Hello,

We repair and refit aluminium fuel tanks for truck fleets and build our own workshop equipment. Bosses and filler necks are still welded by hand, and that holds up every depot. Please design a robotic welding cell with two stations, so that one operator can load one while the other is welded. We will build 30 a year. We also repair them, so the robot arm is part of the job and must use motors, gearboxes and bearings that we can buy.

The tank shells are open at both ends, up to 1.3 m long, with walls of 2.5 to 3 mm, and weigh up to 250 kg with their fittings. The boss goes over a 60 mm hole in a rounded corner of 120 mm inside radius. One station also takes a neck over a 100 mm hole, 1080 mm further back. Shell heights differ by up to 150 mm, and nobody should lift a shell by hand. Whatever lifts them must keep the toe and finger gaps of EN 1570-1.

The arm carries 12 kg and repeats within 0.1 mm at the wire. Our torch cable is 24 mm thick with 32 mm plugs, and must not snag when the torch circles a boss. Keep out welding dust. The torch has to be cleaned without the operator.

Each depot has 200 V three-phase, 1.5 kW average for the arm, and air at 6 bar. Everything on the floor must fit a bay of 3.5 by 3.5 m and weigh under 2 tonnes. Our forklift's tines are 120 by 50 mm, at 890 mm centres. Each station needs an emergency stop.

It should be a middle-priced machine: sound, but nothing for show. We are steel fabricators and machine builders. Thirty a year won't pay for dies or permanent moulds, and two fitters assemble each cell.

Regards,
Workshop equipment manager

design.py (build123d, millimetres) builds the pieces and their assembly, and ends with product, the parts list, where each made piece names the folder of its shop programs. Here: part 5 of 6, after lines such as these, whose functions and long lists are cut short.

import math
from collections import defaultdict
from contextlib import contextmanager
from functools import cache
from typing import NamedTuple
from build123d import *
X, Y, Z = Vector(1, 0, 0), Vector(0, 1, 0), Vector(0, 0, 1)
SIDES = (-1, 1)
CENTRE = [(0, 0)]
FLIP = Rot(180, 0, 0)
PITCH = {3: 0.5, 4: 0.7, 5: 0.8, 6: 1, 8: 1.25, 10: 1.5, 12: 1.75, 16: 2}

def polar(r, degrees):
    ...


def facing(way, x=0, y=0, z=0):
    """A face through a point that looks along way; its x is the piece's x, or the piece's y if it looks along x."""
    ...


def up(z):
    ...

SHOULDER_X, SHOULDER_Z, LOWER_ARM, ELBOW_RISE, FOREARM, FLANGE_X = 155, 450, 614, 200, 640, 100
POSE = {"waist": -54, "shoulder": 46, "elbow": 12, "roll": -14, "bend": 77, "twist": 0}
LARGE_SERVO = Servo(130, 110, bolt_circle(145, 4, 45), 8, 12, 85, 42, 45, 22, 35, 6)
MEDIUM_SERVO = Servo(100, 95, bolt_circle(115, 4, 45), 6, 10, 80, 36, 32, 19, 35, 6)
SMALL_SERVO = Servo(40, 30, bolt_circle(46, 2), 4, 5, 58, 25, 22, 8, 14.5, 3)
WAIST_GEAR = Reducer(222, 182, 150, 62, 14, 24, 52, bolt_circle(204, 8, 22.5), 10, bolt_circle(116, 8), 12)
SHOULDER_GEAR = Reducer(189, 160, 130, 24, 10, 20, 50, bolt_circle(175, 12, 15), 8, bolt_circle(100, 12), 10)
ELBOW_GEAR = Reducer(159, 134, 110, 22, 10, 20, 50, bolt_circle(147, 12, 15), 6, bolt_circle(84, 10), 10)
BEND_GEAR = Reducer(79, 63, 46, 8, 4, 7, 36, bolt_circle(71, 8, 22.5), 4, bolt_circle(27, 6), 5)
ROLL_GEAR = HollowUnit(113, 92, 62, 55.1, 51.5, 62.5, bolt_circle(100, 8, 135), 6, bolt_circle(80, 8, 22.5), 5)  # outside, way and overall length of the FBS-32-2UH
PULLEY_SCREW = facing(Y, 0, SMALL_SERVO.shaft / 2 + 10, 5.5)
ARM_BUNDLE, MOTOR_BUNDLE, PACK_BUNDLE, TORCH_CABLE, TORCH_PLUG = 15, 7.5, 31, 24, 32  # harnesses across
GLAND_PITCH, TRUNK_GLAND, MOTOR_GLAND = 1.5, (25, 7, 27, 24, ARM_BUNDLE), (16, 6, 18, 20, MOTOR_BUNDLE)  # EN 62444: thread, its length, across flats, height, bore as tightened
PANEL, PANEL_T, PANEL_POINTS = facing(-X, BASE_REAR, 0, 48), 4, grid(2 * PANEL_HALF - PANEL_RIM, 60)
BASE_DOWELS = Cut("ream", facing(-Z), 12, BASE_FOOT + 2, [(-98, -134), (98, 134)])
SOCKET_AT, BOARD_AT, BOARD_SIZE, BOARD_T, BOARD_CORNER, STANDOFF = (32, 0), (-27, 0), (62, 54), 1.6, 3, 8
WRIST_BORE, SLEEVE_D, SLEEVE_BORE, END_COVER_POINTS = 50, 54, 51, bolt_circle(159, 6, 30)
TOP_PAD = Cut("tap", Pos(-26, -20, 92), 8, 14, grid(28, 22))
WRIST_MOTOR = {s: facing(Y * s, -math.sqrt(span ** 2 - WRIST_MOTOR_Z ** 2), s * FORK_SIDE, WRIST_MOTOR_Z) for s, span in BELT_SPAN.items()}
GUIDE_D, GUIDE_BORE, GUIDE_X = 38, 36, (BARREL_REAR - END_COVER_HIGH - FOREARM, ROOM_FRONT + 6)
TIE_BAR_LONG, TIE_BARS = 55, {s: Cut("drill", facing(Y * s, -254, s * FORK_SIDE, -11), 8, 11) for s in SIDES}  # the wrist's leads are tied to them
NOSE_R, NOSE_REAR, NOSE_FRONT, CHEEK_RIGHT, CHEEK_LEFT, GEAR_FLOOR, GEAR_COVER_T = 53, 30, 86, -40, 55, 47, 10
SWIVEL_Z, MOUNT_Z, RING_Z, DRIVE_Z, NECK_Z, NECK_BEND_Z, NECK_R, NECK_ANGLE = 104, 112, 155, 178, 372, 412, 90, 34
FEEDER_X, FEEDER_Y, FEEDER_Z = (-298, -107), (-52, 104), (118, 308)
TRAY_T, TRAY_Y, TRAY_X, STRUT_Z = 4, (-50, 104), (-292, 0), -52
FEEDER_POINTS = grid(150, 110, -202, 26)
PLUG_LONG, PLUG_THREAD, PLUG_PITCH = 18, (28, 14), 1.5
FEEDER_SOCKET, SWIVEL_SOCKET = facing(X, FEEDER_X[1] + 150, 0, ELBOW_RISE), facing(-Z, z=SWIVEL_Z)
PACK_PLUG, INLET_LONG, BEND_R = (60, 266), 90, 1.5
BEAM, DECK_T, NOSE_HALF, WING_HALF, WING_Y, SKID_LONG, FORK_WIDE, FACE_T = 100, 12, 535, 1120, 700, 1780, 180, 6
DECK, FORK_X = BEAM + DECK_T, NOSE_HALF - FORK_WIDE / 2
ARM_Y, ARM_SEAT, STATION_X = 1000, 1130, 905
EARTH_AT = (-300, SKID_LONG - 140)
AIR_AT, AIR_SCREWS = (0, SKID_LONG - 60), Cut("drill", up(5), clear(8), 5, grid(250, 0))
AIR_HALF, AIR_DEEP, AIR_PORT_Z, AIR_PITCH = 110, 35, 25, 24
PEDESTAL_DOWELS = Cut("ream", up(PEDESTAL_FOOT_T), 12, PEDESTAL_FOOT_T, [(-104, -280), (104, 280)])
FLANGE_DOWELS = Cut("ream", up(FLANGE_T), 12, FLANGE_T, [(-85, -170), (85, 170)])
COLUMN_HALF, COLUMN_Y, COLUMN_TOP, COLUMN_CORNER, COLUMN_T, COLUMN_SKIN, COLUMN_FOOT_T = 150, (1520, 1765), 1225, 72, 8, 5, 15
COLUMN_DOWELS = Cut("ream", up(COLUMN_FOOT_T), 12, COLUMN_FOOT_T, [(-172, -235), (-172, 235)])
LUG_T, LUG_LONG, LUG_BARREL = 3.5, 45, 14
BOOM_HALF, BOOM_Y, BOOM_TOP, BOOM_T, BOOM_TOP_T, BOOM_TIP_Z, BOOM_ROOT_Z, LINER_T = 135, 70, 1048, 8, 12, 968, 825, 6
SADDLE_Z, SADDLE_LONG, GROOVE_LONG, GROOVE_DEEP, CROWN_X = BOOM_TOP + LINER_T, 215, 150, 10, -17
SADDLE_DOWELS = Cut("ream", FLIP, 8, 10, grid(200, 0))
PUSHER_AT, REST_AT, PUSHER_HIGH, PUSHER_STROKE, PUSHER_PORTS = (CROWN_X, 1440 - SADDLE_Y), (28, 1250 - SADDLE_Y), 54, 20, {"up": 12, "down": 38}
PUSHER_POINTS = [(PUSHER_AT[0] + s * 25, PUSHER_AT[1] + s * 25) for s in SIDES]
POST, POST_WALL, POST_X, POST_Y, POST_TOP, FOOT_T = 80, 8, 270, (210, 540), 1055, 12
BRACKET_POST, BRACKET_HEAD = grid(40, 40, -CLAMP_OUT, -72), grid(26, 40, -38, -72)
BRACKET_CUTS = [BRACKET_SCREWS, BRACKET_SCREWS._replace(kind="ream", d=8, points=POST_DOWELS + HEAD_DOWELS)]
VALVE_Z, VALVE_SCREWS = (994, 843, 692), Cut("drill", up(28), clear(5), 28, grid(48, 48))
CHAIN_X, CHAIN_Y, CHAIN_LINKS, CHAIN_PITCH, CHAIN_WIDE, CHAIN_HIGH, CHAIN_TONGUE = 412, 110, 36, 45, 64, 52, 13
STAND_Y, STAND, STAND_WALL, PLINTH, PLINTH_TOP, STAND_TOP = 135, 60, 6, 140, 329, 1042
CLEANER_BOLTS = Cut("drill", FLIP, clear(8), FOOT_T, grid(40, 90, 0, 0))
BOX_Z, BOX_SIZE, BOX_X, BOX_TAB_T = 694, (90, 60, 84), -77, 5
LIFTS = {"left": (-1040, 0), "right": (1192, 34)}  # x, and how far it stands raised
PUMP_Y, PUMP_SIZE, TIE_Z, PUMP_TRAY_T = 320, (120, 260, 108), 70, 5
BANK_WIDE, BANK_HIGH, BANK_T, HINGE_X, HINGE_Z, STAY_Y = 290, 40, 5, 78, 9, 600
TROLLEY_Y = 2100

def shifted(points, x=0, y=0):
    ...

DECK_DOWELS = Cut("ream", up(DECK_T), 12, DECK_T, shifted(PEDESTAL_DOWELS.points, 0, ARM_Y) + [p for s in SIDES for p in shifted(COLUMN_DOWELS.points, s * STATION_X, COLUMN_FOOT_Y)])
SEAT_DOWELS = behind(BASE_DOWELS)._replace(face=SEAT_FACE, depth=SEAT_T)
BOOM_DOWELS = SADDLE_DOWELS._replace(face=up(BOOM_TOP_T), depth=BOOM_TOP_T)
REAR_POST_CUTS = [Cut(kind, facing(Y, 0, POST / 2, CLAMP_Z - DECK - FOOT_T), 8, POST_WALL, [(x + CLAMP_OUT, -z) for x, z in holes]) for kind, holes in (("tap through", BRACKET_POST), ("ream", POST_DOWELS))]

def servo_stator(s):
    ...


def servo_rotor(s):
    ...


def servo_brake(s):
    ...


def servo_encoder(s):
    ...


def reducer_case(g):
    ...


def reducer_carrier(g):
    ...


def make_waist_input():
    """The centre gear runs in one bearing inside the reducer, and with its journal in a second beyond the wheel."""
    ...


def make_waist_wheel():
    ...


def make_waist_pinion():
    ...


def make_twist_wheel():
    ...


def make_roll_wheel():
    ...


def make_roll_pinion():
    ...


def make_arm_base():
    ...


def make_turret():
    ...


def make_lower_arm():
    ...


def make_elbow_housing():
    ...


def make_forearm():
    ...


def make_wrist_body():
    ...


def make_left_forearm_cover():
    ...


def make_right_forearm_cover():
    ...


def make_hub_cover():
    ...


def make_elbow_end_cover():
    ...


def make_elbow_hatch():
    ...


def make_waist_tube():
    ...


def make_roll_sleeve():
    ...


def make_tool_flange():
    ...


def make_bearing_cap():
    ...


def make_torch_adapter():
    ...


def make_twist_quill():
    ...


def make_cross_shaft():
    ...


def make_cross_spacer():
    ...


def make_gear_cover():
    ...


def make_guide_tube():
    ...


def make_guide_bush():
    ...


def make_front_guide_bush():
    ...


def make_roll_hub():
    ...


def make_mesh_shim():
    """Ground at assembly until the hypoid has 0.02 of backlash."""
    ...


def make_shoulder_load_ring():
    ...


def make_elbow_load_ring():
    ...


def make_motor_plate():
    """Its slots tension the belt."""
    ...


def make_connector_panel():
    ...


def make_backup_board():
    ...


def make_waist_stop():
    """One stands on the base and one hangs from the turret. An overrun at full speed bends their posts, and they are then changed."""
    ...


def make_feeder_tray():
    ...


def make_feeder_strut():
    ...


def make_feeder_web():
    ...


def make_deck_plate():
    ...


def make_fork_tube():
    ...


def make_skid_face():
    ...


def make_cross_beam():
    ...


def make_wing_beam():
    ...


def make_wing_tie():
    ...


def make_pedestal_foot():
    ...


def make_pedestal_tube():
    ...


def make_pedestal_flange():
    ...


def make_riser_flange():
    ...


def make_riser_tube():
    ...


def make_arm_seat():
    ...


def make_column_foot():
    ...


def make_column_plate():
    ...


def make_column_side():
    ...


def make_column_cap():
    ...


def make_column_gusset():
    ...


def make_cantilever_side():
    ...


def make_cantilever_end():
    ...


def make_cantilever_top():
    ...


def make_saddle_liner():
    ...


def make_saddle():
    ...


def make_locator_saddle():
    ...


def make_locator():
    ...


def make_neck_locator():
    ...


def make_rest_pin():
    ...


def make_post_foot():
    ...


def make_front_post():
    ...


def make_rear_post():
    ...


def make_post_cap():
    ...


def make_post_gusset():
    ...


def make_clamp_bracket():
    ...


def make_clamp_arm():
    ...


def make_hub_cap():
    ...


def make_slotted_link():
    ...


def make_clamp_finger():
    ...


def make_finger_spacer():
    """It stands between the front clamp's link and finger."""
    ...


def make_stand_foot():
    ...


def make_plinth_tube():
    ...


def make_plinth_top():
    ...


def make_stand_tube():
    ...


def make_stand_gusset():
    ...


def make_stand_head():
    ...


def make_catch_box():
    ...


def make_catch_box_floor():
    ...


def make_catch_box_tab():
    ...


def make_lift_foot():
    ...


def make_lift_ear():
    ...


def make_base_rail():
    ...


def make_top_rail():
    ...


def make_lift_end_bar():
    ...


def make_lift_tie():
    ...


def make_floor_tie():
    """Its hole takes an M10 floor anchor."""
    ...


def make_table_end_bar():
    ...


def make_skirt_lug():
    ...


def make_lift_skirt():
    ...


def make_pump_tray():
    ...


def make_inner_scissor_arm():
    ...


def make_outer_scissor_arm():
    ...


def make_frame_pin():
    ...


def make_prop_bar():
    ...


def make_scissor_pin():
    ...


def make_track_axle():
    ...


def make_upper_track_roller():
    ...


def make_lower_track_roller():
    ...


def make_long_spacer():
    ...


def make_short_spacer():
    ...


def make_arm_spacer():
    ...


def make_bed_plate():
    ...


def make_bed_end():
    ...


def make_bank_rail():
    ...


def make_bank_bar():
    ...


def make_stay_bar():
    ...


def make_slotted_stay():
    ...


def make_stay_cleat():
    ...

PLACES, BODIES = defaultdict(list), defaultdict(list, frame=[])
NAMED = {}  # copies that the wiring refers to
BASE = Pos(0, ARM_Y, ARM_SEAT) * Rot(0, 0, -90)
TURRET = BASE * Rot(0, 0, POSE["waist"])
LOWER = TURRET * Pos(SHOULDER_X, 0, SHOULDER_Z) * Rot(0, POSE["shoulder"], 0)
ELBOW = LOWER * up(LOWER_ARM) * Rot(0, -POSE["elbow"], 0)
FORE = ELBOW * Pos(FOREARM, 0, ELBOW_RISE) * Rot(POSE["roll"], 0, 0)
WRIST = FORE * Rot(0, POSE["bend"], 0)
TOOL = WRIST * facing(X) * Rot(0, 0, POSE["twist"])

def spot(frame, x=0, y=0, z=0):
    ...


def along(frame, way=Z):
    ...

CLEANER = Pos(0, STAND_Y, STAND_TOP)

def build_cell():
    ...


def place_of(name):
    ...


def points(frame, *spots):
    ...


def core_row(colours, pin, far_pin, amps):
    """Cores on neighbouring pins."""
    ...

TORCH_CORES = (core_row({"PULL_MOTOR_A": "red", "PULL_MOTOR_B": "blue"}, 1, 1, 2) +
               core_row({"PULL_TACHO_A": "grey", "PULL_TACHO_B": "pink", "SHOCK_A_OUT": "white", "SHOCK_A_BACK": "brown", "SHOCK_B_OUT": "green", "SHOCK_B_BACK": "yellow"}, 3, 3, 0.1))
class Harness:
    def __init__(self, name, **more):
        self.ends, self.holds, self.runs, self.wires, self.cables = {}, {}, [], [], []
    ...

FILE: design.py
def wire_arm():
    lead = Harness("Encoder lead", after="Backup board-1")
    lead.end("socket", "Base socket-1", "JST PHD 2x9", place_of("Base socket-1") * up(-20) * FLIP * Pos(0, -6))
    lead.ends["board"] = {"board": "Backup board-1", "ref": "J1"}
    lead.run("socket", [], "board", 95)
    for k, name in enumerate(POSE):
        lead.pair("socket", "board", core_row({f"{name.upper()}_DATA_A": "blue", f"{name.upper()}_DATA_B": "violet"}, 2 * k + 1, 2 * k + 1, 0.02))
    lead.loose("AWG24", "socket", "board", core_row({"+5V": "red", "GND": "black"}, 13, 13, 0.6) + core_row({"SCREEN": "white"}, 15, 15, 0))

    # the base's earth lead is longer than the motors' leads, so that it is the last to pull tight when the panel comes off
    for s, name, out, way, length in ((1, "panel", -Y, [(30, 26, -42), (33, 24, -14)], 80), (-1, "base", X, [(18, -14, -70), (-6, -26, -100), (-30, -30, -80)], 145)):
        earth, stud = Harness(f"{name.capitalize()} earth", after="Backup board-1" if s > 0 else "@forearm"), NAMED[f"{name} earth"]
        earth.end("socket", "Base socket-1", "ferrule", place_of("Base socket-1") * facing(-Z, 18, 10 * s, -20))
        earth.end("stud", stud, "ring M5", place_of(stud) * facing(out), row=list(along(place_of(stud))))
        earth.run("socket", points(place_of("Base socket-1"), *way), "stud", length)
        earth.wires.append(["PE", "socket.1", "stud.1", "2.5 mm2 flex green-yellow"])

    turret = Harness("Turret", after="@forearm")
    turret.from_base(1, "J2", "Mega-Fit")
    turret.clamp("upright", NAMED["upright clamp"])
    turret.hold("fork", spot(TURRET, 12, 62, 380), along(TURRET, Vector(-0.3, 1, 0)))
    turret.run("base", points(BASE, (-30, 10, 44), (0, 9, 90)) + points(TURRET, (6, 7, 214), (34, -2, 285)), "upright", 375, cover="braid")
    turret.run("upright", points(TURRET, (34, 15, 374)), "fork", cover="braid")
    turret.run("fork", points(TURRET, (-15, 130, 340), (-65, 145, 314)), "waist", 200, cover="sleeve")
    turret.run("fork", points(TURRET, (-15, 105, 368), (-65, 108, 355)), "waist encoder", 150, cover="sleeve")
    turret.run("fork", points(TURRET, (-10, 100, 392), (-8, 108, 440)), "shoulder", 140, cover="sleeve")
    turret.run("fork", points(TURRET, (0, 130, 385), (20, 166, 440)), "shoulder encoder", 190, cover="sleeve")

    arm = Harness("Arm", after="@forearm")
    arm.from_base(-1, "J3", "Mini-Fit")
    arm.clamp("rib", NAMED["rib clamp"])
    for name in ("lower hub", "upper hub", "neck", "outlet"):
        arm.gland(name)
    for name in ("low", "high"):
        arm.clamp(name, NAMED[f"{name} clamp"])
    arm.hold("split", spot(ELBOW, 138, -22, 84), along(ELBOW, Y))
    arm.hold("elbow fork", spot(ELBOW, 52, 98, 112), along(ELBOW, Vector(0.3, 0.5, -0.8)))
    arm.hold("roll fork", spot(ELBOW, 140, -52, 168), along(ELBOW, Vector(-0.5, -0.3, 0.8)))
    arm.run("base", points(BASE, (-30, -10, 44), (0, -9, 90)) + points(TURRET, (-6, -7, 214), (0, -14, 280), (5, -55, 314), (5, -100, 302)), "rib", 440, cover="braid")
    arm.run("rib", points(TURRET, (8, -200, 302), (80, -270, 375), (150, -250, 446)), "lower hub", 365, cover="sleeve")
    arm.run("lower hub", points(LOWER, (0, -165, 0), (-4, -138, 16), (-15, -133, 80), (-36, -134, 170)), "low", 295, cover="braid")
    arm.run("low", [], "high", 180, cover="braid")
    arm.run("high", points(LOWER, (-38, -134, 470), (-20, -133, 535), (-5, -138, LOWER_ARM - 16), (0, -165, LOWER_ARM)), "upper hub", 248, cover="braid")
    arm.run("upper hub", points(ELBOW, (8, -245, 5), (65, -270, 40), (130, -208, 80)), "neck", 380, cover="sleeve")
    arm.run("neck", [], "split", 51, cover="braid")
    arm.run("split", points(ELBOW, (128, 4, 72), (104, 8, 66), (84, 15, 80)), "outlet", cover="sleeve")
    arm.run("outlet", points(ELBOW, (46, 46, 124), (43, 72, 129)), "elbow fork", cover="sleeve")
    arm.run("elbow fork", points(ELBOW, (68, 104, 70)), "elbow", 120, cover="sleeve")
    arm.run("elbow fork", points(ELBOW, (58, 132, 62)), "elbow encoder", 130, cover="sleeve")
    arm.run("split", points(ELBOW, (150, 5, 100), (150, -30, 135)), "roll fork", cover="braid")
    for end in ("roll", "roll encoder"):
        arm.run("roll fork", points(ELBOW, (118, -52, 194), (100, -36, 186)), end)
    # the wrist's four leads cross the roll axis singly, between guide tube and sleeve, and are tied at both ends of their free length
    for s, name in zip(SIDES, ("twist", "bend")):
        x, bar = WRIST_MOTOR[-s].position.X, TIE_BARS[s].face.position
        arm.hold(f"{name} barrel", spot(ELBOW, 146 - 6 * s, 24, 151 - 5 * s), along(ELBOW, -X), tie=NAMED["roll"][0])
        arm.run("split", points(ELBOW, (152, 12, 90), (177 - 4 * s, 24, 120 - 4 * s)), f"{name} barrel", cover="braid")
        for k, (end, across) in enumerate(((f"{name} encoder", 4), (name, 5.3))):
            between = lambda frame, x, z, angle: spot(frame * Pos(x, 0, z) * Rot(-s * (angle - 24 * k), 0, 0), z=(GUIDE_D + SLEEVE_BORE) / 4)
            turn = [(118, 50, 165), (104 - 6 * k, 46, 205), (112 - 2 * k, 16, 228 + 6 * k), (150, 10 * k - 14, 224)] if s < 0 else [(118, 42, 152), (96 - 5 * k, 48, 180), (116, 34, 198 + 7 * k), (150, 24, 200 + 9 * k)]
            back = [(-226, -34 - 8 * k, -6), (-221, -56 - 3 * k, 4), (x + 6 + 8 * k, -63, 26)] if s < 0 else [(-226 - 6 * k, 40 + 4 * k, -4), (-236 - 4 * k, 63, 6 - 8 * k), (x + 24 - 8 * k, 64, 26 - 10 * k)]
            arm.hold(f"{end} tie", spot(FORE, bar.X, s * (27 + 10 * k), bar.Z + (TIE_BARS[s].d + across) / 2 + 0.2), along(FORE, X), tie=NAMED[f"tie bar {s}"])
            arm.run(f"{name} barrel", points(ELBOW, *turn) + [between(ELBOW, 188, ELBOW_RISE, 80), between(ELBOW, 235, ELBOW_RISE, 90), between(FORE, -360, 0, 100), between(FORE, -320, 0, 110)], f"{end} tie", spare=1.01)
            arm.run(f"{end} tie", points(FORE, *back), end)


def wire_welding_gear():
    pack = Harness("Hose pack")
    pack.end("source", None, "open", facing(-Y, -220, 1800, 172))
    pack.end("feeder", "Feeder front-1", "mould", ELBOW * facing(X, FEEDER_X[1] + 96, *PACK_PLUG))
    for k, name in enumerate(("low", "high")):
        pack.clamp(name, f"Hose pack clamp-{k + 1}", PACK_BUNDLE, 8)
    hanging = [(-190, 1690, 140), (-80, 1635, 130), (190, 1640, 130), (320, 1510, 130), (190, 1380, 130), (-80, 1450, 130), (-270, 1390, 140), (-286, 1190, 380), (-286, 1110, 1030), (-293, 1100, 1450)]
    pack.run("source", hanging + points(LOWER, (40, -225, 70)), "low", spare=1.01, cover="sleeve")
    pack.run("low", [], "high", 171, cover="sleeve")
    pack.run("high", points(LOWER, (10, -205, 530)) + points(ELBOW, (90, -205, 50), (135, -180, 215), (150, -90, 305), (135, 10, 315), (70, 58, 296)), "feeder", spare=1.01, cover="sleeve")
    pack.cable("black flexible welding cable, 50 mm2", 14, "source", "feeder")
    pack.cable("black robot cable for the feed motor", 10, "source", "feeder", amps=2.5)
    pack.cable("black 8x0.5 screened robot cable", 8, "source", "feeder", cores=TORCH_CORES)
    for _ in ("gas", "water out", "water back"):
        pack.hose(9, "source", "feeder", "black")


def air_port(x, z=AIR_PORT_Z):
    return Pos(*AIR_AT, DECK) * facing(Y, x, AIR_DEEP, z)


def chain_way(harness, side, tongue, across, port, out):
    """From a port of the air unit, in a bow that reaches out behind the skid, and through a cable chain to a tongue at its front mouth."""
    x, z, rear = side * CHAIN_X + tongue * CHAIN_TONGUE, DECK + 12.2 + across / 2, CHAIN_Y + CHAIN_LINKS * CHAIN_PITCH
    harness.end("manifold", "Air unit-1", "fitting", air_port(port), pitch=AIR_PITCH)
    for name, y in (("mouth", CHAIN_Y - 9), ("tail", rear + 9)):
        harness.hold(name, (x, y, z), Y, tie=f"Cable chain-{1 + (side > 0)}")
    harness.run("manifold", [(port + side * 30, rear + 0.75 * out, z), ((port + x) / 2, rear + out, z), (x - side * 30, rear + 0.72 * out, z)], "tail")
    harness.run("tail", [], "mouth", rear - CHAIN_Y + 18)


def wire_station(side, name):
    """x is measured outward from the station's posts."""
    out = lambda *spots: [(side * (POST_X + x), y, z) for x, y, z in spots]
    title, valves = name.capitalize(), [NAMED[f"{name} valve {k}"] for k in (1, 2, 3)]

    pump, throttle, ram, lift = *(NAMED[f"{name} {unit}"] for unit in ("pump", "throttle", "ram")), Pos(LIFTS[name][0], 0)
    under = lambda *spots: points(lift, *[(side * x, y, z) for x, y, z in spots])
    pump_port = lambda x: place_of(pump) * facing(-Y, side * x, -PUMP_SIZE[1] / 2, 36)
    pilot = Harness(f"{title} lift air")
    pilot.hold("pair", *out((-52, 100, 540)), Z)
    pilot.hold("tray", *under((-62, 85, 90)), (0.4 * side, 1, 0))
    for port, job, x, (inlet, across) in zip(valves[2][1:], ("raise", "lower"), (10, -50), (("air motor", -15), ("release pilot", -42))):
        pilot.elbow(job, port)
        pilot.end(inlet, pump, "fitting", pump_port(across))
        pilot.run(job, out((x, 142, 595)), "pair")
        pilot.run("tray", [], inlet)
        pilot.hose(10, job, inlet)
    floor = under((200, 800, 30), (290, 650, 14), (220, 470, 14), (-40, 320, 14), (-92, 100, 14), (-88, 30, 30), (-78, 26, 72))
    pilot.hold("chain", *out((CHAIN_X - POST_X, 560, DECK + CHAIN_HIGH + 10)), Y, by="tape", on=f"Cable chain-{1 + (side > 0)}")
    pilot.hold("wing", (side * (WING_HALF - 70), 860, DECK + 10), X, by="tape", on="Deck plate-1")
    pilot.run("pair", out((-80, 170, 385), (-75, 260, 270), (-10, 350, 205), (105, 440, 182)), "chain", cover="ties")
    pilot.run("chain", out((150, 800, 178), (230, 1010, 150), (390, 1060, 125), (570, 940, 124)), "wing", spare=1.01, cover="ties")
    pilot.run("wing", floor, "tray", spare=1.01, cover="ties")

    feed, line = Harness(f"{title} pump hose"), Harness(f"{title} ram hose")
    feed.end("pump", pump, "fitting", pump_port(40))
    feed.end("valve", throttle, "fitting", place_of(throttle) * facing(X * side, 36 * side, -8, 22))
    feed.run("valve", under((82, -50, 35), (88, 20, 35), (66, 110, 74)), "pump")
    feed.cable("black hydraulic hose", 7, "valve", "pump")
    line.end("valve", throttle, "fitting", place_of(throttle) * facing(Y, 0, 18, 11))
    line.end("ram", ram, "fitting", place_of(ram) * facing(-Y, 0, -25, 45))
    line.run("valve", under((0, -66, 165), (0, -46, 208), (0, -8, 204)), "ram")
    line.cable("black hydraulic hose", 7, "valve", "ram")

    supply = Harness(f"{title} air supply")
    chain_way(supply, -1, -side, 25, *{-1: (-72, 130), 1: (6, 170)}[side])
    loop = {-1: [(-389, 55, 145), (-345, 25, 195), (-283, 55, 250), (-239, 90, 315), (-209, 125, 430), (-190, 148, 540)],
            1: [(-422, 35, 136), (-327, -42, 130), (-197, -85, 130), (-82, -62, 130), (38, -20, 145), (103, -12, 216), (147, 5, 329), (167, 60, 486)]}[side]
    for k, valve in enumerate(valves):
        supply.elbow(f"valve {k + 1}", valve[0])
        supply.hose(12, "manifold", f"valve {k + 1}")
    for k in (2, 3):
        supply.hold(f"branch {k}", *out((-92, 150, VALVE_Z[k - 1] - 45)), Z)
    supply.run("mouth", loop, "branch 3", spare=1, cover="ties")
    supply.run("branch 3", out((-72, 154, 718)), "valve 3")
    supply.run("branch 3", [], "branch 2", 157, cover="ties")
    supply.run("branch 2", out((-72, 154, 874)), "valve 2")
    supply.run("branch 2", out((-92, 152, 940), (-72, 155, 1022)), "valve 1")

    ways = {"front": (out((50, 154, 905), (74, 180, 866)), out((-38, 150, 928), (20, 146, 916), (80, 140, 880))),
            "rear": (out((52, 175, 778), (62, 330, 790), (92, 500, 858)), out((-50, 175, 778), (-45, 290, 790), (70, 420, 850)))}
    for valve, (end, both) in zip(valves, ways.items()):
        for port, elbow, way, job in zip(valve[1:], NAMED[f"{name} {end} clamp"], both, ("opening", "closing")):
            line = Harness(f"{title} {end} {job} hose", after=port)
            line.elbow("valve", port, row=[0, *polar(1, -15)])
            line.elbow("clamp", elbow)
            line.run("valve", way, "clamp")
            line.hose(8, "valve", "clamp")

    stop, box = Harness(f"{title} stop cable"), NAMED[f"{name} stop"][0]
    x = side * (STATION_X - COLUMN_HALF)
    stop.end("button", box, "lead", place_of(box) * facing(Y * side, 0, 34 * side, 18))
    stop.end("rear", None, "open", facing(X * side, side * 480, SKID_LONG + 10, DECK + 10))
    for hold, z in (("high", 1000), ("low", 260)):
        stop.hold(hold, (x + side * 4, COLUMN_Y[1] + 5, z), Z, by="tape", on=NAMED[f"{name} column"])
    stop.run("button", [(x + side * 230, 1790, 1200), (x + side * 40, 1785, 1130)], "high")
    stop.run("high", [], "low", 742)
    stop.run("low", [(x - side * 20, 1768, 150), (x - side * 90, 1765, 120)], "rear")
    stop.cable("grey 4x0.75 cable", 8, "button", "rear", cores=[[net, str(k), str(k), colour, 0.1] for k, (net, colour) in enumerate(
        (("STOP_A_OUT", "brown"), ("STOP_A_BACK", "blue"), ("STOP_B_OUT", "black"), ("STOP_B_BACK", "white")), 1)])

    # the paint is masked under this lug, the earth stud and the saddle liner
    earth, lug = Harness(f"{title} weld return"), NAMED[f"{name} lug"]
    earth.end("fixture", lug, "mould", place_of(lug) * facing(-Y, 0, -LUG_LONG, LUG_BARREL / 2 + 0.5))
    earth.end("source", None, "open", facing(X * side, side * 470, SKID_LONG + 200, DECK + 10))
    for k, hold in enumerate(("front", "side", "rear")):
        earth.clamp(hold, NAMED[f"{name} return clamp {k}"])
    earth.run("fixture", [(side * STATION_X, 1180, 132), (side * (STATION_X - 40), 1090, 128)], "front")
    earth.run("front", [(side * 660, 1095, 122), (side * 600, 1200, 122)], "side")
    earth.run("side", [], "rear", spare=1.005)
    earth.run("rear", [(side * 590, 1880, 126)], "source")
    earth.cable("black flexible welding cable, 50 mm2", 14, "fixture", "source")

    switches = Harness(f"{title} switch cables")
    switches.end("cabinet", None, "open", facing(X * side, *out((100, SKID_LONG + 150, DECK + 6))[0]))
    switches.hold("post", *out((47, POST_Y[1], 620)), Z, by="tape", on=NAMED[f"{name} rear clamp post"])
    switches.hold("deck", *out((195, 900, DECK + 6)), Y, by="tape", on="Deck plate-1")
    for end, way in (("front", out((215, 320, 1015), (75, 470, 760))), ("rear", out((205, 650, 1005), (70, 600, 760)))):
        sensor = NAMED[f"{name} {end} clamp sensor"]
        switches.end(end, sensor, "M8 4", place_of(sensor) * facing(Y, 58.5 * side - 19.5, 30, -59), keyed="by the length of its cable")
        switches.run(end, way, "post")
        switches.cable("white sensor cable", 5, end, "cabinet", amps=0.1)
    switches.run("post", out((55, 545, 330), (120, 640, 195), (190, 790, 135)), "deck", cover="ties")
    switches.run("deck", out((195, SKID_LONG, DECK + 6), (170, SKID_LONG + 120, DECK + 6)), "cabinet", spare=1.01, cover="ties")


def wire_accessories():
    bond = Harness("Earth bond")
    bond.end("cabinet", None, "open", facing(-Y, EARTH_AT[0], SKID_LONG + 10, DECK + 4))
    bond.end("skid", "Earth stud-1", "ring M8", place_of("Earth stud-1") * facing(Y), row=list(Z))
    bond.run("cabinet", [], "skid", 142)
    bond.wires.append(["PE", "cabinet.1", "skid.1", "10 mm2 green-yellow"])

    inlet, coils = Harness("Air inlet"), Harness("Air unit cable")
    inlet.end("cock", "Air unit-1", "fitting", air_port(-85, 90) * up(-10))
    coils.end("valves", "Air unit-1", "M12 8", air_port(35, 120) * up(-3))
    for harness, end, far in ((inlet, "cock", air_port(-85, 90)), (coils, "valves", air_port(35, 120))):
        harness.end("outside", None, "open", far * up(130) * FLIP)
        harness.run(end, [], "outside", 142 if harness is inlet else 92)
    inlet.hose(16, "cock", "outside", "blue")
    coils.cable("grey 8x0.25 cable", 6, "valves", "outside", cores=core_row(
        {"DUMP_A": "white", "DUMP_A_RETURN": "brown", "DUMP_B": "green", "DUMP_B_RETURN": "yellow", "DUMPED_OUT": "grey", "DUMPED_BACK": "pink", "LOCATOR": "blue", "LOCATOR_RETURN": "red"}, 1, 1, 0.1))

    cable = Harness("Cleaner cable")
    chain_way(cable, 1, -1, 18, 80, 130)
    cable.end("cabinet", None, "open", facing(-Y, CHAIN_X, SKID_LONG + 100, DECK + 20))
    cable.run("cabinet", [], "tail")
    cable.end("cleaner", "Cleaner case-1", "lead", CLEANER * facing(-Z, -10, 90, 0))
    cable.hold("stand", (0, STAND_Y + STAND / 2 + 10, 700), Z, by="tape", on="Stand tube-1")
    cable.run("mouth", [(378, 40, 130), (298, 35, 124), (188, 110, 135), (163, 280, 250), (63, 275, 420), (3, 185, 600)], "stand", cover="ties")
    cable.run("stand", [(-5, 205, 900)], "cleaner", cover="ties")
    cable.hose(10, "manifold", "cleaner")
    cable.cable("grey control cable", 8, "cabinet", "cleaner", amps=1)
    for name, first, on, last, way in (("Sprayer tube", (-112, 0, 0), "Cleaner case-1", (-195, 0, 107), [(-125, 0, -38), (-175, 0, -30)]),
                                       ("Reamer tube", (-95, 45, 0), "Reamer motor-1", (102, 0, -88), [(-85, 50, -100), (-20, 58, -175), (70, 30, -160)])):
        tube = Harness(name)
        tube.end("valve", "Cleaner case-1", "fitting", CLEANER * facing(-Z, *first))
        tube.end("user", on, "fitting", CLEANER * facing(-Z, *last))
        tube.run("valve", points(CLEANER, *way), "user")
        tube.hose(8, "valve", "user", "blue")

    tubes, cylinder, x = Harness("Locator tubes"), "Locator cylinder-1", STATION_X - COLUMN_HALF
    tubes.hold("liner", (860, 1350, SADDLE_Z + 20), (1, -1, 0))
    tubes.hold("column", (x - 7, 1600, 700), Z, by="tape", on="Column side-3")
    tubes.hold("cantilever", (STATION_X + BOOM_HALF + 6, 1250, 900), Z, by="tape", on="Cantilever side-4")
    tubes.hold("chain", (CHAIN_X, 1700, DECK + CHAIN_HIGH + 6), X, by="tape", on="Cable chain-2")
    tubes.hold("valve", (AIR_HALF + 90, AIR_AT[1] - 5, DECK + 68), X)
    tubes.run("liner", [(910, 1325, 1068), (985, 1320, 1070), (1050, 1295, 1040), (1050, 1258, 960)], "cantilever", cover="ties")
    tubes.run("cantilever", [(1040, 1250, 820), (1000, 1260, 797), (950, 1300, 825), (850, 1420, 815), (x - 9, 1500, 805), (x - 9, 1585, 780)], "column", cover="ties")
    tubes.run("column", [(x - 25, 1620, 300), (x - 110, 1680, 190)], "chain", cover="ties")
    tubes.run("chain", [], "valve", cover="ties")
    for s, (job, z) in zip(SIDES, PUSHER_PORTS.items()):
        tubes.end(job, cylinder, "fitting", place_of(cylinder) * facing(-Y, -46, -18, z))
        tubes.end(f"{job} outlet", "Air unit-1", "fitting", Pos(*AIR_AT, DECK) * facing(X, AIR_HALF - 3, 12 * s, 70))
        tubes.run(job, [], "liner")
        tubes.run("valve", [], f"{job} outlet")
        tubes.hose(6, f"{job} outlet", job, "blue")


def wire_cell():
    for side, name in zip(SIDES, LIFTS):
        wire_station(side, name)
    wire_accessories()
    wire_welding_gear()
    wire_arm()


def guided(body, frame, at, way=None):
    return [body, spot(frame, *at), *([list(along(frame, way))] if way else [])]


# the Bowden liners that lead the welding wire from its spool to the feeder, and from there through the hollow wrist to the torch;
# the second is the torch's own ready-made cable between its two plugs, which also holds its current, gas and water lines and the eight cores
# of pull motor and shock sensor, pin for pin as in the Hose pack
# its swivel takes up roll and twist; RANGE is the bare arm's, and with this cable fitted the controller's soft limits are set to -135 and +90 for the bend, in jogging too
LINERS = [
    {"d": 11, "finish": "black plastic", "through": [
        guided("elbow", ELBOW, (FEEDER_X[0] - INLET_LONG, 0, ELBOW_RISE), -X), *[guided("elbow", ELBOW, (x, 0, z)) for x, z in ((-495, 176), (-575, 50), (-543, -141))],
        guided("turret", ELBOW, (-330, 0, -610)), guided("frame", Pos(), (60, 1500, 1150)), guided("frame", Pos(), (249, TROLLEY_Y + 80, 996), X)]},
    {"d": TORCH_CABLE, "finish": "black rubber", "through": [
        guided("elbow", ELBOW * FEEDER_SOCKET, (0, 0, PLUG_LONG), Z), *[guided("elbow", FORE, (x, 0, 0), X) for x in GUIDE_X],
        guided("forearm", FORE, (-85, 0, 30), X), guided("wrist", WRIST, (NOSE_REAR, 0, 0), X), guided("cable swivel", TOOL, (0, 0, SWIVEL_Z - PLUG_LONG), Z)]}]
# the sprayer's own drain tube, which hangs loose into the catch box
DRAIN = {"d": 6, "finish": "white plastic", "through": [
    guided("frame", CLEANER, (-190, 50, 107), -Z), guided("frame", CLEANER, (-135, 22, -140)), guided("frame", Pos(BOX_X, STAND_Y), (0, 0, BOX_Z), -Z)]}


# ---------------------------------------------------------------- the list of pieces
STEEL, STRONG_STEEL, SHAFT_STEEL, GEAR_STEEL = "mild steel S235", "structural steel S355", "steel C45", "alloy steel 42CrMo4"
CAST_ALLOY, BAR_ALLOY, SHEET_ALLOY = "aluminium A356", "aluminium 6061-T6", "aluminium 5052-H32"
NAVY, BLUE, AZURE, SKY, YELLOW = "#0b479e paint", "#0d57a8 paint", "#0f78c8 paint", "#0877bd paint", "#e6b416 paint"
BLACK, GRAPHITE, CREAM, RED = "black paint", "#41434c paint", "#e4e0d6 paint", "#e5485a plastic"
PALE, ZINC, BLACKENED, RUBBER = "anodised aluminium", "zinc steel", "blackened steel", "black rubber"
NORMS = {"Screw": "ISO4762", "Set screw": "ISO4026", "Dowel": "ISO2338"}


def made(name, material, finish, folder=None):
    return {name: {"folder": folder or name.lower().replace(" ", "_"), "material": material, "finish": finish}}


def part(name, finish, grams=None, **more):
    return name, {"finish": finish, **({"grams": grams} if grams else {}), **more}


def bought(unit, *parts):
    return {name: {"bought": unit, **words} for name, words in parts}


def tapped(face, d, depth, points=CENTRE, male=False, fine=0):
    return [{"male": male, "d": d, "pitch": fine or PITCH[d], "from": spot(face, *p), "to": spot(face, *p, -depth)} for p in points]


PIECES = {
    **made("Deck plate", STEEL, NAVY),
    **made("Fork tube", STEEL, NAVY),
    **made("Skid face", STEEL, NAVY),
    **made("Cross beam", STEEL, NAVY),
    **made("Wing beam", STEEL, NAVY),
    **made("Wing tie", STEEL, NAVY),
    **made("Pedestal foot", STEEL, NAVY),
    **made("Pedestal tube", STEEL, NAVY),
    **made("Pedestal flange", STEEL, NAVY),
    **made("Riser flange", STEEL, NAVY),
    **made("Riser tube", STEEL, NAVY),
    **made("Arm seat", STEEL, NAVY),
    **made("Column foot", STEEL, NAVY),
    **made("Column plate", STEEL, NAVY),
    **made("Column side", STEEL, NAVY),
    **made("Column cap", STEEL, NAVY),
    **made("Column gusset", STEEL, NAVY),
    **made("Cantilever side", STEEL, NAVY),
    **made("Cantilever end", STEEL, NAVY),
    **made("Cantilever top", STEEL, NAVY),
    **made("Saddle liner", SHEET_ALLOY, "aluminium"),
    **made("Saddle", BAR_ALLOY, "aluminium"),
    **made("Locator saddle", BAR_ALLOY, "aluminium"),
    **made("Locator", SHAFT_STEEL, BLACKENED),
    **made("Neck locator", SHAFT_STEEL, BLACKENED),
    **made("Rest pin", SHAFT_STEEL, ZINC),
    **made("Post foot", STEEL, NAVY),
    **made("Front post", STEEL, NAVY),
    **made("Rear post", STEEL, NAVY),
    **made("Post cap", STEEL, NAVY),
    **made("Post gusset", STEEL, NAVY),
    **made("Clamp bracket", STEEL, BLACKENED),
    **made("Clamp arm", STRONG_STEEL, GRAPHITE),
    **made("Hub cap", STRONG_STEEL, GRAPHITE),
    **made("Slotted link", STRONG_STEEL, GRAPHITE),
    **made("Clamp finger", BAR_ALLOY, PALE),
    **made("Finger spacer", BAR_ALLOY, PALE),
    **made("Plinth foot", STEEL, NAVY, "stand_foot"),
    **made("Plinth tube", STEEL, NAVY),
    **made("Plinth top", STEEL, NAVY),
    **made("Stand foot", STEEL, SKY),
    **made("Stand tube", STEEL, SKY),
    **made("Stand gusset", STEEL, SKY),
    **made("Stand head", STEEL, SKY),
    **made("Catch box", STEEL, SKY),
    **made("Catch box floor", STEEL, SKY),
    **made("Catch box tab", STEEL, SKY),
    **made("Lift foot", STEEL, YELLOW),
    **made("Lift ear", STEEL, YELLOW),
    **made("Base rail", STEEL, YELLOW),
    **made("Top rail", STEEL, YELLOW),
    **made("Lift end bar", STEEL, YELLOW),
    **made("Lift tie", STEEL, YELLOW),
    **made("Floor tie", STEEL, YELLOW),
    **made("Lift skirt", STEEL, YELLOW),
    **made("Table end bar", STEEL, YELLOW),
    **made("Skirt lug", STEEL, YELLOW),
    **made("Pump tray", STEEL, YELLOW),
    **made("Inner scissor arm", STRONG_STEEL, YELLOW),
    **made("Outer scissor arm", STRONG_STEEL, YELLOW),
    **made("Frame pin", GEAR_STEEL, BLACKENED),
    **made("Scissor pin", GEAR_STEEL, BLACKENED),
    **made("Prop bar", GEAR_STEEL, BLACKENED),
    **made("Track axle", STRONG_STEEL, YELLOW),
    **made("Upper track roller", "acetal (POM)", "white plastic"),
    **made("Lower track roller", "acetal (POM)", "white plastic"),
    **made("Long spacer", STEEL, ZINC),
    **made("Short spacer", STEEL, ZINC),
    **made("Arm spacer", STEEL, ZINC),
    **made("Bed plate", STEEL, BLUE),
    **made("Bed end", STEEL, BLUE),
    **made("Bank rail", STEEL, BLUE),
    **made("Bank bar", STEEL, BLUE),
    **made("Stay bar", STEEL, BLUE),
    **made("Slotted stay", GEAR_STEEL, BLACKENED),
    **made("Stay cleat", STRONG_STEEL, GRAPHITE),
    **made("Arm base", "cast iron", AZURE),
    **made("Turret", "cast iron", AZURE),
    **made("Lower arm", CAST_ALLOY, AZURE),
    **made("Elbow housing", CAST_ALLOY, AZURE),
    **made("Forearm", CAST_ALLOY, AZURE),
    **made("Wrist body", CAST_ALLOY, AZURE),
    **made("Left forearm cover", BAR_ALLOY, AZURE),
    **made("Right forearm cover", BAR_ALLOY, AZURE),
    **made("Hub cover", BAR_ALLOY, AZURE),
    **made("Elbow end cover", BAR_ALLOY, AZURE),
    **made("Elbow hatch", SHEET_ALLOY, AZURE),
    **made("Connector panel", STEEL, AZURE),
    **made("Motor plate", STEEL, ZINC),
    **made("Waist tube", GEAR_STEEL, BLACKENED),
    **made("Roll sleeve", SHAFT_STEEL, BLACKENED),
    **made("Roll hub", SHAFT_STEEL, BLACKENED),
    **made("Guide tube", "stainless steel 304", "stainless steel"),
    **made("Guide bush", SHAFT_STEEL, BLACKENED),  # it earths the guide tube through its screws
    **made("Front guide bush", "acetal (POM)", "black plastic"),
    **made("Waist stop", GEAR_STEEL, BLACKENED),
    **made("Shoulder load ring", GEAR_STEEL, BLACKENED),
    **made("Elbow load ring", GEAR_STEEL, BLACKENED),
    **made("Gear cover", BAR_ALLOY, AZURE),
    **made("Tool flange", GEAR_STEEL, BLACKENED),
    **made("Bearing cap", BAR_ALLOY, AZURE),
    **made("Torch adapter", BAR_ALLOY, BLACK),
    **made("Twist quill", SHAFT_STEEL, "steel"),
    **made("Cross shaft", GEAR_STEEL, "steel"),
    **made("Cross spacer", SHAFT_STEEL, "steel"),
    **made("Mesh shim", STEEL, "steel"),
    **made("Waist wheel", GEAR_STEEL, "steel"),
    **made("Waist pinion", GEAR_STEEL, "steel"),
    **made("Twist wheel", GEAR_STEEL, "steel"),
    **made("Roll wheel", GEAR_STEEL, "steel"),
    **made("Roll pinion", GEAR_STEEL, "steel"),
    **made("Feeder tray", SHEET_ALLOY, "aluminium"),
    **made("Feeder web", SHEET_ALLOY, "aluminium"),
    **made("Feeder strut", SHEET_ALLOY, "aluminium"),
    **made("Backup board", "FR4", "green plastic"),
    **bought("AC servo motor 200 V 2 kW, 8.3 N m, 5000 rpm, with 24 V brake 12 N m and absolute encoder",
             part("Large servo stator", BLACK, 4600),
             part("Large servo rotor", "steel", 2100),
             part("Large servo brake", BLACK, 1500),
             part("Large servo encoder", "black plastic", 300)),
    **bought("AC servo motor 200 V 1.5 kW, 4.9 N m, 5000 rpm, with 24 V brake 8 N m and absolute encoder",
             part("Medium servo stator", BLACK, 2900),
             part("Medium servo rotor", "steel", 1200),
             part("Medium servo brake", BLACK, 900),
             part("Medium servo encoder", "black plastic", 200)),
    **bought("AC servo motor 200 V 150 W, 0.48 N m, 6500 rpm, with 24 V brake 0.5 N m and absolute encoder",
             part("Small servo stator", BLACK, 380),
             part("Small servo rotor", "steel", 150),
             part("Small servo brake", BLACK, 150),
             part("Small servo encoder", "black plastic", 50)),
    **bought("hollow cycloidal reducer RV-50C, 32.54:1, with angular-contact main bearings and lip seal",
             part("Waist reducer case", AZURE, 6200),
             part("Waist reducer carrier", "steel", 7600, threads=tapped(up(WAIST_GEAR.length), WAIST_GEAR.core_screw, 2 * WAIST_GEAR.core_screw, WAIST_GEAR.core_holes)),
             part("Waist reducer input", "steel", 800)),
    **bought("cycloidal reducer RV-80N, 121:1, with angular-contact main bearings and lip seal",
             part("Shoulder reducer case", AZURE, 3500),
             part("Shoulder reducer carrier", "steel", 5400, threads=tapped(up(SHOULDER_GEAR.length), SHOULDER_GEAR.core_screw, 2 * SHOULDER_GEAR.core_screw, SHOULDER_GEAR.core_holes)),
             part("Shoulder reducer input", "steel", 400)),
    **bought("cycloidal reducer RV-42N, 105:1, with angular-contact main bearings and lip seal",
             part("Elbow reducer case", AZURE, 2300),
             part("Elbow reducer carrier", "steel", 3700, threads=tapped(up(ELBOW_GEAR.length), ELBOW_GEAR.core_screw, 2 * ELBOW_GEAR.core_screw, ELBOW_GEAR.core_holes)),
             part("Elbow reducer input", "steel", 300)),
    **bought("large-bore strain wave gear FBS-32-30-2UH, 30:1, 113 x 62.5, bore 55.1, sealed, with crossed roller bearing",
             part("Roll reducer case", "steel", 1300, threads=tapped(up(ROLL_GEAR.length), ROLL_GEAR.case_screw, 2 * ROLL_GEAR.case_screw, ROLL_GEAR.case_holes)),
             part("Roll reducer carrier", "steel", 550, threads=tapped(FLIP, ROLL_GEAR.core_screw, 2 * ROLL_GEAR.core_screw, ROLL_GEAR.core_holes)),
             part("Roll reducer input", "steel", 350)),
    **bought("strain wave gear size 17, 80:1, with input shaft and crossed roller bearing",
             part("Bend reducer case", AZURE, 300),
             part("Bend reducer carrier", "steel", 240, threads=tapped(up(BEND_GEAR.length), BEND_GEAR.core_screw, 2 * BEND_GEAR.core_screw, BEND_GEAR.core_holes)),
             part("Bend reducer input", "steel", 40)),
    **bought("hypoid reducer set 21:1, 2 and 42 teeth, offset 26.25, slotted hub, case-hardened and lapped as a pair",
             part("Hypoid ring", "steel", 295),
             part("Hypoid pinion", "steel", 34)),
    **bought("preloaded crossed roller bearing RA7008 CC0, 70 x 86 x 8", part("Bearing RA7008 inner", "steel", 40), part("Bearing RA7008 outer", "steel", 60)),
    **bought("ball bearing 6812, 60 x 78 x 10", part("Bearing 6812 inner", "steel", 40), part("Bearing 6812 outer", "steel", 64)),
    **bought("sealed ball bearing 6808, 40 x 52 x 7", part("Bearing 6808 inner", "steel", 12), part("Bearing 6808 outer", "steel", 21)),
    **bought("sealed ball bearing 608, 8 x 22 x 7", part("Bearing 608 inner", "steel", 3), part("Bearing 608 outer", "steel", 9)),
    **bought("angular-contact ball bearing 7001, 12 x 28 x 8", part("Bearing 7001 inner", "steel", 6), part("Bearing 7001 outer", "steel", 15)),
    **bought("angular-contact ball bearing 7901, 12 x 24 x 6", part("Bearing 7901 inner", "steel", 3), part("Bearing 7901 outer", "steel", 8)),
    **bought("shim ring DIN 988 17 x 24 x 0.5, picked for the preload", part("Preload shim", "steel", 1)),

    **bought("aluminium timing pulley HTD 5M, 24 teeth, for a 9 mm belt, two flanges, with keyway", part("Motor pulley", "aluminium", 30, threads=tapped(PULLEY_SCREW * up(2), 4, 12))),
    **bought("aluminium timing pulley HTD 5M, 24 teeth, for a 9 mm belt, one flange, with keyway", part("Bend pulley", "aluminium", 29, threads=tapped(PULLEY_SCREW * up(2), 4, 12))),
    **bought("aluminium timing pulley HTD 5M, 24 teeth, for a 9 mm belt, one flange, cross-drilled", part("Pinned pulley", "aluminium", 29)),
    **bought("toothed belt HTD 720-5M-9", part("Bend belt", RUBBER, 24, material="rubber CR")),
    **bought("toothed belt HTD 620-5M-9", part("Twist belt", RUBBER, 21, material="rubber CR")),
    **bought("shaft seal 48 x 62 x 7", part("Waist seal", RUBBER, 14, material="rubber NBR")),
    **bought("shaft seal 142 x 154 x 7", part("Roll seal", RUBBER, 35, material="rubber NBR")),
    **bought("shaft seal 54 x 65 x 8", part("Sleeve seal", RUBBER, 13, material="rubber NBR")),
    **bought("shaft seal 64 x 74 x 6", part("Flange seal", RUBBER, 12, material="rubber NBR")),
    **bought("shaft seal 55 x 63 x 5", part("Rear seal", RUBBER, 8, material="rubber NBR")),
    **bought("O-ring 38 x 2.5, 70 Shore A", part("Guide seal", RUBBER, 1, material="rubber NBR")),
    **bought("sealing cap 37 x 7", part("Cheek cap", RUBBER, 10, material="rubber NBR")),
    **bought("brass cable gland M25 x 1.5 with strain relief, for 11 to 17 mm", part("Cable gland M25", "nickel", 55, threads=tapped(Pos(), *TRUNK_GLAND[:2], male=True, fine=GLAND_PITCH))),
    **bought("brass cable gland M16 x 1.5 with strain relief, for 5 to 9 mm", part("Cable gland M16", "nickel", 22, threads=tapped(Pos(), *MOTOR_GLAND[:2], male=True, fine=GLAND_PITCH))),
    **bought("sealing plug for a 16 mm cable port", part("Port cap", RUBBER, 12, material="rubber NBR")),
    **bought("cushioned loop clamp M6", part("Harness clamp", ZINC, 12)),
    **bought("hose pack clamp M8", part("Hose pack clamp", BLACK, 45)),
    **bought("buffer pad 25 x 18 x 4, 90 Shore A", part("Stop pad", RUBBER, 2, material="rubber NBR")),
    **bought("buffer frame 54 x 50 x 18, 90 Shore A, with steel keeper strip", part("Arm bumper", AZURE, 20, material="rubber NBR"), part("Bumper plate", ZINC, 9)),
    **bought("heavy-duty modular panel socket, 24 contacts of 16 A and 30 for signals, with plug headers at its back", part("Base socket", "aluminium", 260)),
    **bought("hexagon spacer M3 x 8, male and female",
             part("Board spacer", "brass", 2, threads=tapped(Pos(), 3, PANEL_T, male=True) + tapped(up(STANDOFF), 3, 6))),
    **bought("torch mount with shock sensor and endless swivel for current, gas, water and signals",
             part("Torch mount", BLACK, 550),
             part("Cable swivel", "brass", 300, threads=tapped(SWIVEL_SOCKET, *PLUG_THREAD, fine=PLUG_PITCH)),
             part("Shock sensor", "aluminium", 400, threads=tapped(up(DRIVE_Z), 16, 21))),
    **bought("push-pull MIG torch 400 A with 34 degree neck",
             part("Torch drive", "black plastic", 1500, threads=tapped(up(DRIVE_Z), 16, 18, male=True)),
             part("Torch lid", "grey plastic", 20),
             part("Torch neck", "stainless steel", 280),
             part("Gas nozzle", "copper", 110)),
    **bought("four-roll MIG feed unit, 42 V 100 W",
             part("Feeder case", RED, 4300),
             part("Feeder front", "black plastic", 900, threads=tapped(FEEDER_SOCKET, *PLUG_THREAD, fine=PLUG_PITCH)),
             part("Feeder latch", "grey plastic", 15),
             part("Feeder inlet", "black plastic", 40),
             part("Feeder foot", "black plastic", 400, threads=tapped(up(TOP_PAD.face.position.Z + TRAY_T + 14), 6, 14, FEEDER_POINTS))),
    **bought("torch cable plug 32 for wire, current, gas, water and 8 signals, with a captive collar M28 x 1.5",
             part("Torch cable plug", "brass", 90, threads=tapped(Pos(), PLUG_THREAD[0], PLUG_THREAD[1] - 1, male=True, fine=PLUG_PITCH))),
    **bought("welding trolley with two spool cases",
             part("Trolley frame", BLACK, 32000),
             part("Trolley wheel", RUBBER, 1800),
             part("Spool case", "#2c2d31 plastic", 8000)),
    **bought("torch cleaning station with reamer, cutter and sprayer, 0.6 MPa, 24 V",
             part("Cleaner case", SKY, 7000, threads=tapped(FLIP, 8, 14, CLEANER_BOLTS.points)),
             part("Sprayer bracket", PALE, 400),
             part("Spray cup", GRAPHITE, 150),
             part("Reamer guard", "grey paint", 400),
             part("Reamer chute", GRAPHITE, 500),
             part("Nozzle vice", GRAPHITE, 600),
             part("Reamer slide", "aluminium", 400),
             part("Reamer motor", BLACK, 1000)),
    **bought("emergency stop station, two break contacts, 24 V",
             part("Stop box", "black plastic", 90),
             part("Stop box lid", "white plastic", 50),
             part("Emergency stop button", "red plastic", 30)),
    **bought("compact air cylinder, bore 50, stroke 20, 0.6 MPa",
             part("Locator cylinder", "aluminium", 450, threads=tapped(up(16), 8, 16, shifted(PUSHER_POINTS, -PUSHER_AT[0], -PUSHER_AT[1]))),
             part("Locator piston", "steel", 180, threads=tapped(up(PUSHER_HIGH + 8), 10, 20))),
    **bought("pneumatic toggle actuator, cylinder bore 80, 0.6 MPa, with position switches",
             part("Clamp head", PALE, 4200, threads=tapped(facing(-Y, y=-POST / 2), 8, POST, BRACKET_HEAD)),
             part("Clamp shaft", BLACKENED, 1100),
             part("Clamp cylinder", PALE, 2400),
             part("Clamp sensor", GRAPHITE, 200),
             part("Clamp elbow", "nickel", 25)),
    **bought("rotary hand valve 4/3 with detents, G1/4, with fittings",
             part("Valve body", CREAM, 330),
             part("Valve spool", CREAM, 90),
             part("Valve grip", "#1f4f9a plastic", 10),
             part("Valve silencer", "brass", 15),
             part("Valve elbow", "white plastic", 20)),
    **bought("rotary hand valve 4/3, spring-centred with both ports vented, G1/4, with fittings",
             part("Lift valve body", CREAM, 340),
             part("Lift valve spool", CREAM, 90),
             part("Lift valve grip", "#1f4f9a plastic", 10),
             part("Lift valve silencer", "brass", 15),
             part("Lift valve elbow", "white plastic", 20)),
    **bought("air service unit G1/2, 0.6 MPa, with lock-out cock, monitored two-channel dump valve 24 V and 5/2 solenoid valve 24 V", part("Air unit", "grey paint", 3800)),
    **bought("brass earthing screw M8 x 12", part("Earth stud", "brass", 11, threads=tapped(Pos(), 8, 12, male=True))),
    **bought("brass earthing screw M5 x 8 with captive toothed washer", part("Earth screw", "brass", 3, threads=tapped(Pos(), 5, 8, male=True))),
    **bought("tinned copper tube cable lug, 50 mm2, for M10", part("Cable lug", "copper", 30)),
    **bought("closed cable chain 64 x 52, 36 links", part("Cable chain", "#2a2f3c plastic", 2600)),
    **bought("hydraulic cylinder, bore 40, 20 MPa, with hose-burst valve", part("Ram barrel", BLACK, 2200), part("Ram rod", "chrome", 1200)),
    **bought("air-driven hydraulic pump 35:1, 0.6 to 20 MPa, with 0.6 l oil tank, relief valve and air-piloted release", part("Lift pump", BLACK, 6500)),
    **bought("adjustable lowering brake valve G1/4, 25 MPa", part("Lowering valve", BLACK, 1200)),
    **bought("flanged plain bush 30 x 34 x 14", part("Scissor bush", "grey plastic", 5, material="PA6")),
    **bought("weld-on hinge leaf 70 x 8 with two knuckles", part("Hinge leaf", BLUE, 130, material=STEEL)),
    **bought("weld-on hinge leaf 70 x 8 with one knuckle", part("Hinge knuckle", BLUE, 110, material=STEEL)),
    **bought("knurled hinge pin 8 x 70", part("Hinge pin", ZINC, 28, material=STEEL)),
    **bought("conveyor roller 50 x 246 on two ball bearings, axle 12 tapped M8",
             part("Roller shell", "#232b3a plastic", 520),
             part("Roller axle", ZINC, 300, threads=tapped(up(BANK_T + 14), 8, 14) + tapped(up(BANK_WIDE - BANK_T), 8, 14))),
    **bought("washer DIN 9021 M12", part("Wide washer M12", ZINC, 22)),
    **bought("washer DIN 9021 M10", part("Wide washer M10", ZINC, 12)),
    **bought("conical spring washer DIN 6796 M10, drawn flat", part("Spring washer M10", BLACKENED, 6)),
    **bought("ISO7089 M12", part("Washer M12", ZINC)),
    **bought("slotted spring pin, heavy, 12 x 24", part("Finger pin", "steel", 14)),
    **bought("slotted spring pin, heavy, 12 x 70", part("Long finger pin", "steel", 41)),
    **bought("slotted spring pin, heavy, 8 x 55", part("Tie bar", "steel", 13)),
    **bought("slotted spring pin, heavy, 3 x 30", part("Pulley pin", "steel", 1)),
    **bought("hardened diamond locating pin 4 x 12, shank p6, lands f7", part("Diamond pin 4x12", "steel", 1)),
    **bought("hardened diamond locating pin 8 x 24, shank p6, lands e8", part("Diamond pin 8x24", "steel", 8)),
    **bought("hardened diamond locating pin 12 x 22, shank p6, lands c9", part("Diamond pin 12x22", "steel", 16)),
    **bought("hexagon weld nut DIN 929 M6", part("Weld nut M6", BLUE, 3, material=STEEL, threads=tapped(up(5), 6, 5))),
    **bought("hexagon weld nut DIN 929 M8", part("Weld nut M8", GRAPHITE, 6, material=STEEL, threads=tapped(up(6.5), 8, 6.5))),
    **bought("ISO4032 M8", part("Nut M8", ZINC)),
}


DOWELLED = {"Deck plate": DECK_DOWELS, "Pedestal foot": PEDESTAL_DOWELS, "Pedestal flange": FLANGE_DOWELS, "Riser flange": FLANGE_DOWELS, "Arm seat": SEAT_DOWELS, "Arm base": BASE_DOWELS,
            "Column foot": COLUMN_DOWELS, "Cantilever top": BOOM_DOWELS, "Locator saddle": SADDLE_DOWELS, "Front post": REAR_POST_CUTS[1], "Rear post": REAR_POST_CUTS[1], "Clamp bracket": BRACKET_CUTS[1]}
DOWEL_ZONE, DECK_ZONE = {8: 0.07, 12: 0.15}, 0.4  # positions of pin holes; on the deck one jig drills each pair, so only the pair as a whole strays so far


def pose(*angles):
    """The cable holds its swivel still while forearm and flange turn round it."""
    axes = dict(zip(POSE, angles))
    return {**axes, "cable swivel": -axes["roll"] - axes["twist"]}


def clamps(station, angle):
    return {f"{station} {end} clamp": angle for end in ("front", "rear")}


def copies(piece, shape):
    return [at * shape for at in PLACES[piece]]


if __name__ == "__main__":
    build_cell()
    wire_cell()
    assembly = Compound(children=[
        *copies("Deck plate", make_deck_plate()),  # Deck plate
        *copies("Fork tube", make_fork_tube()),  # Fork tube
        *copies("Skid face", make_skid_face()),  # Skid face
        *copies("Cross beam", make_cross_beam()),  # Cross beam
        *copies("Wing beam", make_wing_beam()),  # Wing beam
        *copies("Wing tie", make_wing_tie()),  # Wing tie
        *copies("Pedestal foot", make_pedestal_foot()),  # Pedestal foot
        *copies("Pedestal tube", make_pedestal_tube()),  # Pedestal tube
        *copies("Pedestal flange", make_pedestal_flange()),  # Pedestal flange
        *copies("Riser flange", make_riser_flange()),  # Riser flange
        *copies("Riser tube", make_riser_tube()),  # Riser tube
        *copies("Arm seat", make_arm_seat()),  # Arm seat
        *copies("Column foot", make_column_foot()),  # Column foot
        *copies("Column plate", make_column_plate()),  # Column plate
        *copies("Column side", make_column_side()),  # Column side
        *copies("Column cap", make_column_cap()),  # Column cap
        *copies("Column gusset", make_column_gusset()),  # Column gusset
        *copies("Cantilever side", make_cantilever_side()),  # Cantilever side
        *copies("Cantilever end", make_cantilever_end()),  # Cantilever end
        *copies("Cantilever top", make_cantilever_top()),  # Cantilever top
        *copies("Saddle liner", make_saddle_liner()),  # Saddle liner
        *copies("Saddle", make_saddle()),  # Saddle
        *copies("Locator saddle", make_locator_saddle()),  # Locator saddle
        *copies("Locator", make_locator()),  # Locator
        *copies("Neck locator", make_neck_locator()),  # Neck locator
        *copies("Rest pin", make_rest_pin()),  # Rest pin
        *copies("Post foot", make_post_foot()),  # Post foot
        *copies("Front post", make_front_post()),  # Front post
        *copies("Rear post", make_rear_post()),  # Rear post
        *copies("Post cap", make_post_cap()),  # Post cap
        *copies("Post gusset", make_post_gusset()),  # Post gusset
        *copies("Clamp bracket", make_clamp_bracket()),  # Clamp bracket
        *copies("Clamp arm", make_clamp_arm()),  # Clamp arm
        *copies("Hub cap", make_hub_cap()),  # Hub cap
        *copies("Slotted link", make_slotted_link()),  # Slotted link
        *copies("Clamp finger", make_clamp_finger()),  # Clamp finger
        *copies("Finger spacer", make_finger_spacer()),  # Finger spacer
        *copies("Plinth foot", make_stand_foot()),  # Plinth foot
        *copies("Plinth tube", make_plinth_tube()),  # Plinth tube
        *copies("Plinth top", make_plinth_top()),  # Plinth top
        *copies("Stand foot", make_stand_foot()),  # Stand foot
        *copies("Stand tube", make_stand_tube()),  # Stand tube
        *copies("Stand gusset", make_stand_gusset()),  # Stand gusset
        *copies("Stand head", make_stand_head()),  # Stand head
        *copies("Catch box", make_catch_box()),  # Catch box
        *copies("Catch box floor", make_catch_box_floor()),  # Catch box floor
        *copies("Catch box tab", make_catch_box_tab()),  # Catch box tab
        *copies("Lift foot", make_lift_foot()),  # Lift foot
        *copies("Lift ear", make_lift_ear()),  # Lift ear
        *copies("Base rail", make_base_rail()),  # Base rail
        *copies("Top rail", make_top_rail()),  # Top rail
        *copies("Lift end bar", make_lift_end_bar()),  # Lift end bar
        *copies("Lift tie", make_lift_tie()),  # Lift tie
        *copies("Floor tie", make_floor_tie()),  # Floor tie
        *copies("Lift skirt", make_lift_skirt()),  # Lift skirt
        *copies("Table end bar", make_table_end_bar()),  # Table end bar
        *copies("Skirt lug", make_skirt_lug()),  # Skirt lug
        *copies("Pump tray", make_pump_tray()),  # Pump tray
        *copies("Inner scissor arm", make_inner_scissor_arm()),  # Inner scissor arm
        *copies("Outer scissor arm", make_outer_scissor_arm()),  # Outer scissor arm
        *copies("Frame pin", make_frame_pin()),  # Frame pin
        *copies("Scissor pin", make_scissor_pin()),  # Scissor pin
        *copies("Prop bar", make_prop_bar()),  # Prop bar
        *copies("Track axle", make_track_axle()),  # Track axle
        *copies("Upper track roller", make_upper_track_roller()),  # Upper track roller
        *copies("Lower track roller", make_lower_track_roller()),  # Lower track roller
        *copies("Long spacer", make_long_spacer()),  # Long spacer
        *copies("Short spacer", make_short_spacer()),  # Short spacer
        *copies("Arm spacer", make_arm_spacer()),  # Arm spacer
        *copies("Bed plate", make_bed_plate()),  # Bed plate
        *copies("Bed end", make_bed_end()),  # Bed end
        *copies("Bank rail", make_bank_rail()),  # Bank rail
        *copies("Bank bar", make_bank_bar()),  # Bank bar
        *copies("Stay bar", make_stay_bar()),  # Stay bar
        *copies("Slotted stay", make_slotted_stay()),  # Slotted stay
        *copies("Stay cleat", make_stay_cleat()),  # Stay cleat
        *copies("Arm base", make_arm_base()),  # Arm base
        *copies("Turret", make_turret()),  # Turret
        *copies("Lower arm", make_lower_arm()),  # Lower arm
        *copies("Elbow housing", make_elbow_housing()),  # Elbow housing
        *copies("Forearm", make_forearm()),  # Forearm
        *copies("Wrist body", make_wrist_body()),  # Wrist body
        *copies("Left forearm cover", make_left_forearm_cover()),  # Left forearm cover
        *copies("Right forearm cover", make_right_forearm_cover()),  # Right forearm cover
        *copies("Hub cover", make_hub_cover()),  # Hub cover
        *copies("Elbow end cover", make_elbow_end_cover()),  # Elbow end cover
        *copies("Elbow hatch", make_elbow_hatch()),  # Elbow hatch
        *copies("Connector panel", make_connector_panel()),  # Connector panel
        *copies("Motor plate", make_motor_plate()),  # Motor plate
        *copies("Waist tube", make_waist_tube()),  # Waist tube
        *copies("Roll sleeve", make_roll_sleeve()),  # Roll sleeve
        *copies("Roll hub", make_roll_hub()),  # Roll hub
        *copies("Guide tube", make_guide_tube()),  # Guide tube
        *copies("Guide bush", make_guide_bush()),  # Guide bush
        *copies("Front guide bush", make_front_guide_bush()),  # Front guide bush
        *copies("Waist stop", make_waist_stop()),  # Waist stop
        *copies("Shoulder load ring", make_shoulder_load_ring()),  # Shoulder load ring
        *copies("Elbow load ring", make_elbow_load_ring()),  # Elbow load ring
        *copies("Gear cover", make_gear_cover()),  # Gear cover
        *copies("Tool flange", make_tool_flange()),  # Tool flange
        *copies("Bearing cap", make_bearing_cap()),  # Bearing cap
        *copies("Torch adapter", make_torch_adapter()),  # Torch adapter
        *copies("Twist quill", make_twist_quill()),  # Twist quill
        *copies("Cross shaft", make_cross_shaft()),  # Cross shaft
        *copies("Cross spacer", make_cross_spacer()),  # Cross spacer
        *copies("Mesh shim", make_mesh_shim()),  # Mesh shim
        *copies("Waist wheel", make_waist_wheel()),  # Waist wheel
        *copies("Waist pinion", make_waist_pinion()),  # Waist pinion
        *copies("Twist wheel", make_twist_wheel()),  # Twist wheel
        *copies("Roll wheel", make_roll_wheel()),  # Roll wheel
        *copies("Roll pinion", make_roll_pinion()),  # Roll pinion
        *copies("Feeder tray", make_feeder_tray()),  # Feeder tray
        *copies("Feeder web", make_feeder_web()),  # Feeder web
        *copies("Feeder strut", make_feeder_strut()),  # Feeder strut
        *copies("Backup board", make_backup_board()),  # Backup board
        *copies("Large servo stator", servo_stator(LARGE_SERVO)),  # Large servo stator
        *copies("Large servo rotor", servo_rotor(LARGE_SERVO)),  # Large servo rotor
        *copies("Large servo brake", servo_brake(LARGE_SERVO)),  # Large servo brake
        *copies("Large servo encoder", servo_encoder(LARGE_SERVO)),  # Large servo encoder
        *copies("Medium servo stator", servo_stator(MEDIUM_SERVO)),  # Medium servo stator
        *copies("Medium servo rotor", servo_rotor(MEDIUM_SERVO)),  # Medium servo rotor
        *copies("Medium servo brake", servo_brake(MEDIUM_SERVO)),  # Medium servo brake
        *copies("Medium servo encoder", servo_encoder(MEDIUM_SERVO)),  # Medium servo encoder
        *copies("Small servo stator", servo_stator(SMALL_SERVO)),  # Small servo stator
        *copies("Small servo rotor", servo_rotor(SMALL_SERVO)),  # Small servo rotor
        *copies("Small servo brake", servo_brake(SMALL_SERVO)),  # Small servo brake
        *copies("Small servo encoder", servo_encoder(SMALL_SERVO)),  # Small servo encoder
        *copies("Waist reducer case", reducer_case(WAIST_GEAR)),  # Waist reducer case
        *copies("Waist reducer carrier", reducer_carrier(WAIST_GEAR)),  # Waist reducer carrier
        *copies("Waist reducer input", make_waist_input()),  # Waist reducer input
        *copies("Shoulder reducer case", reducer_case(SHOULDER_GEAR)),  # Shoulder reducer case
        *copies("Shoulder reducer carrier", reducer_carrier(SHOULDER_GEAR)),  # Shoulder reducer carrier
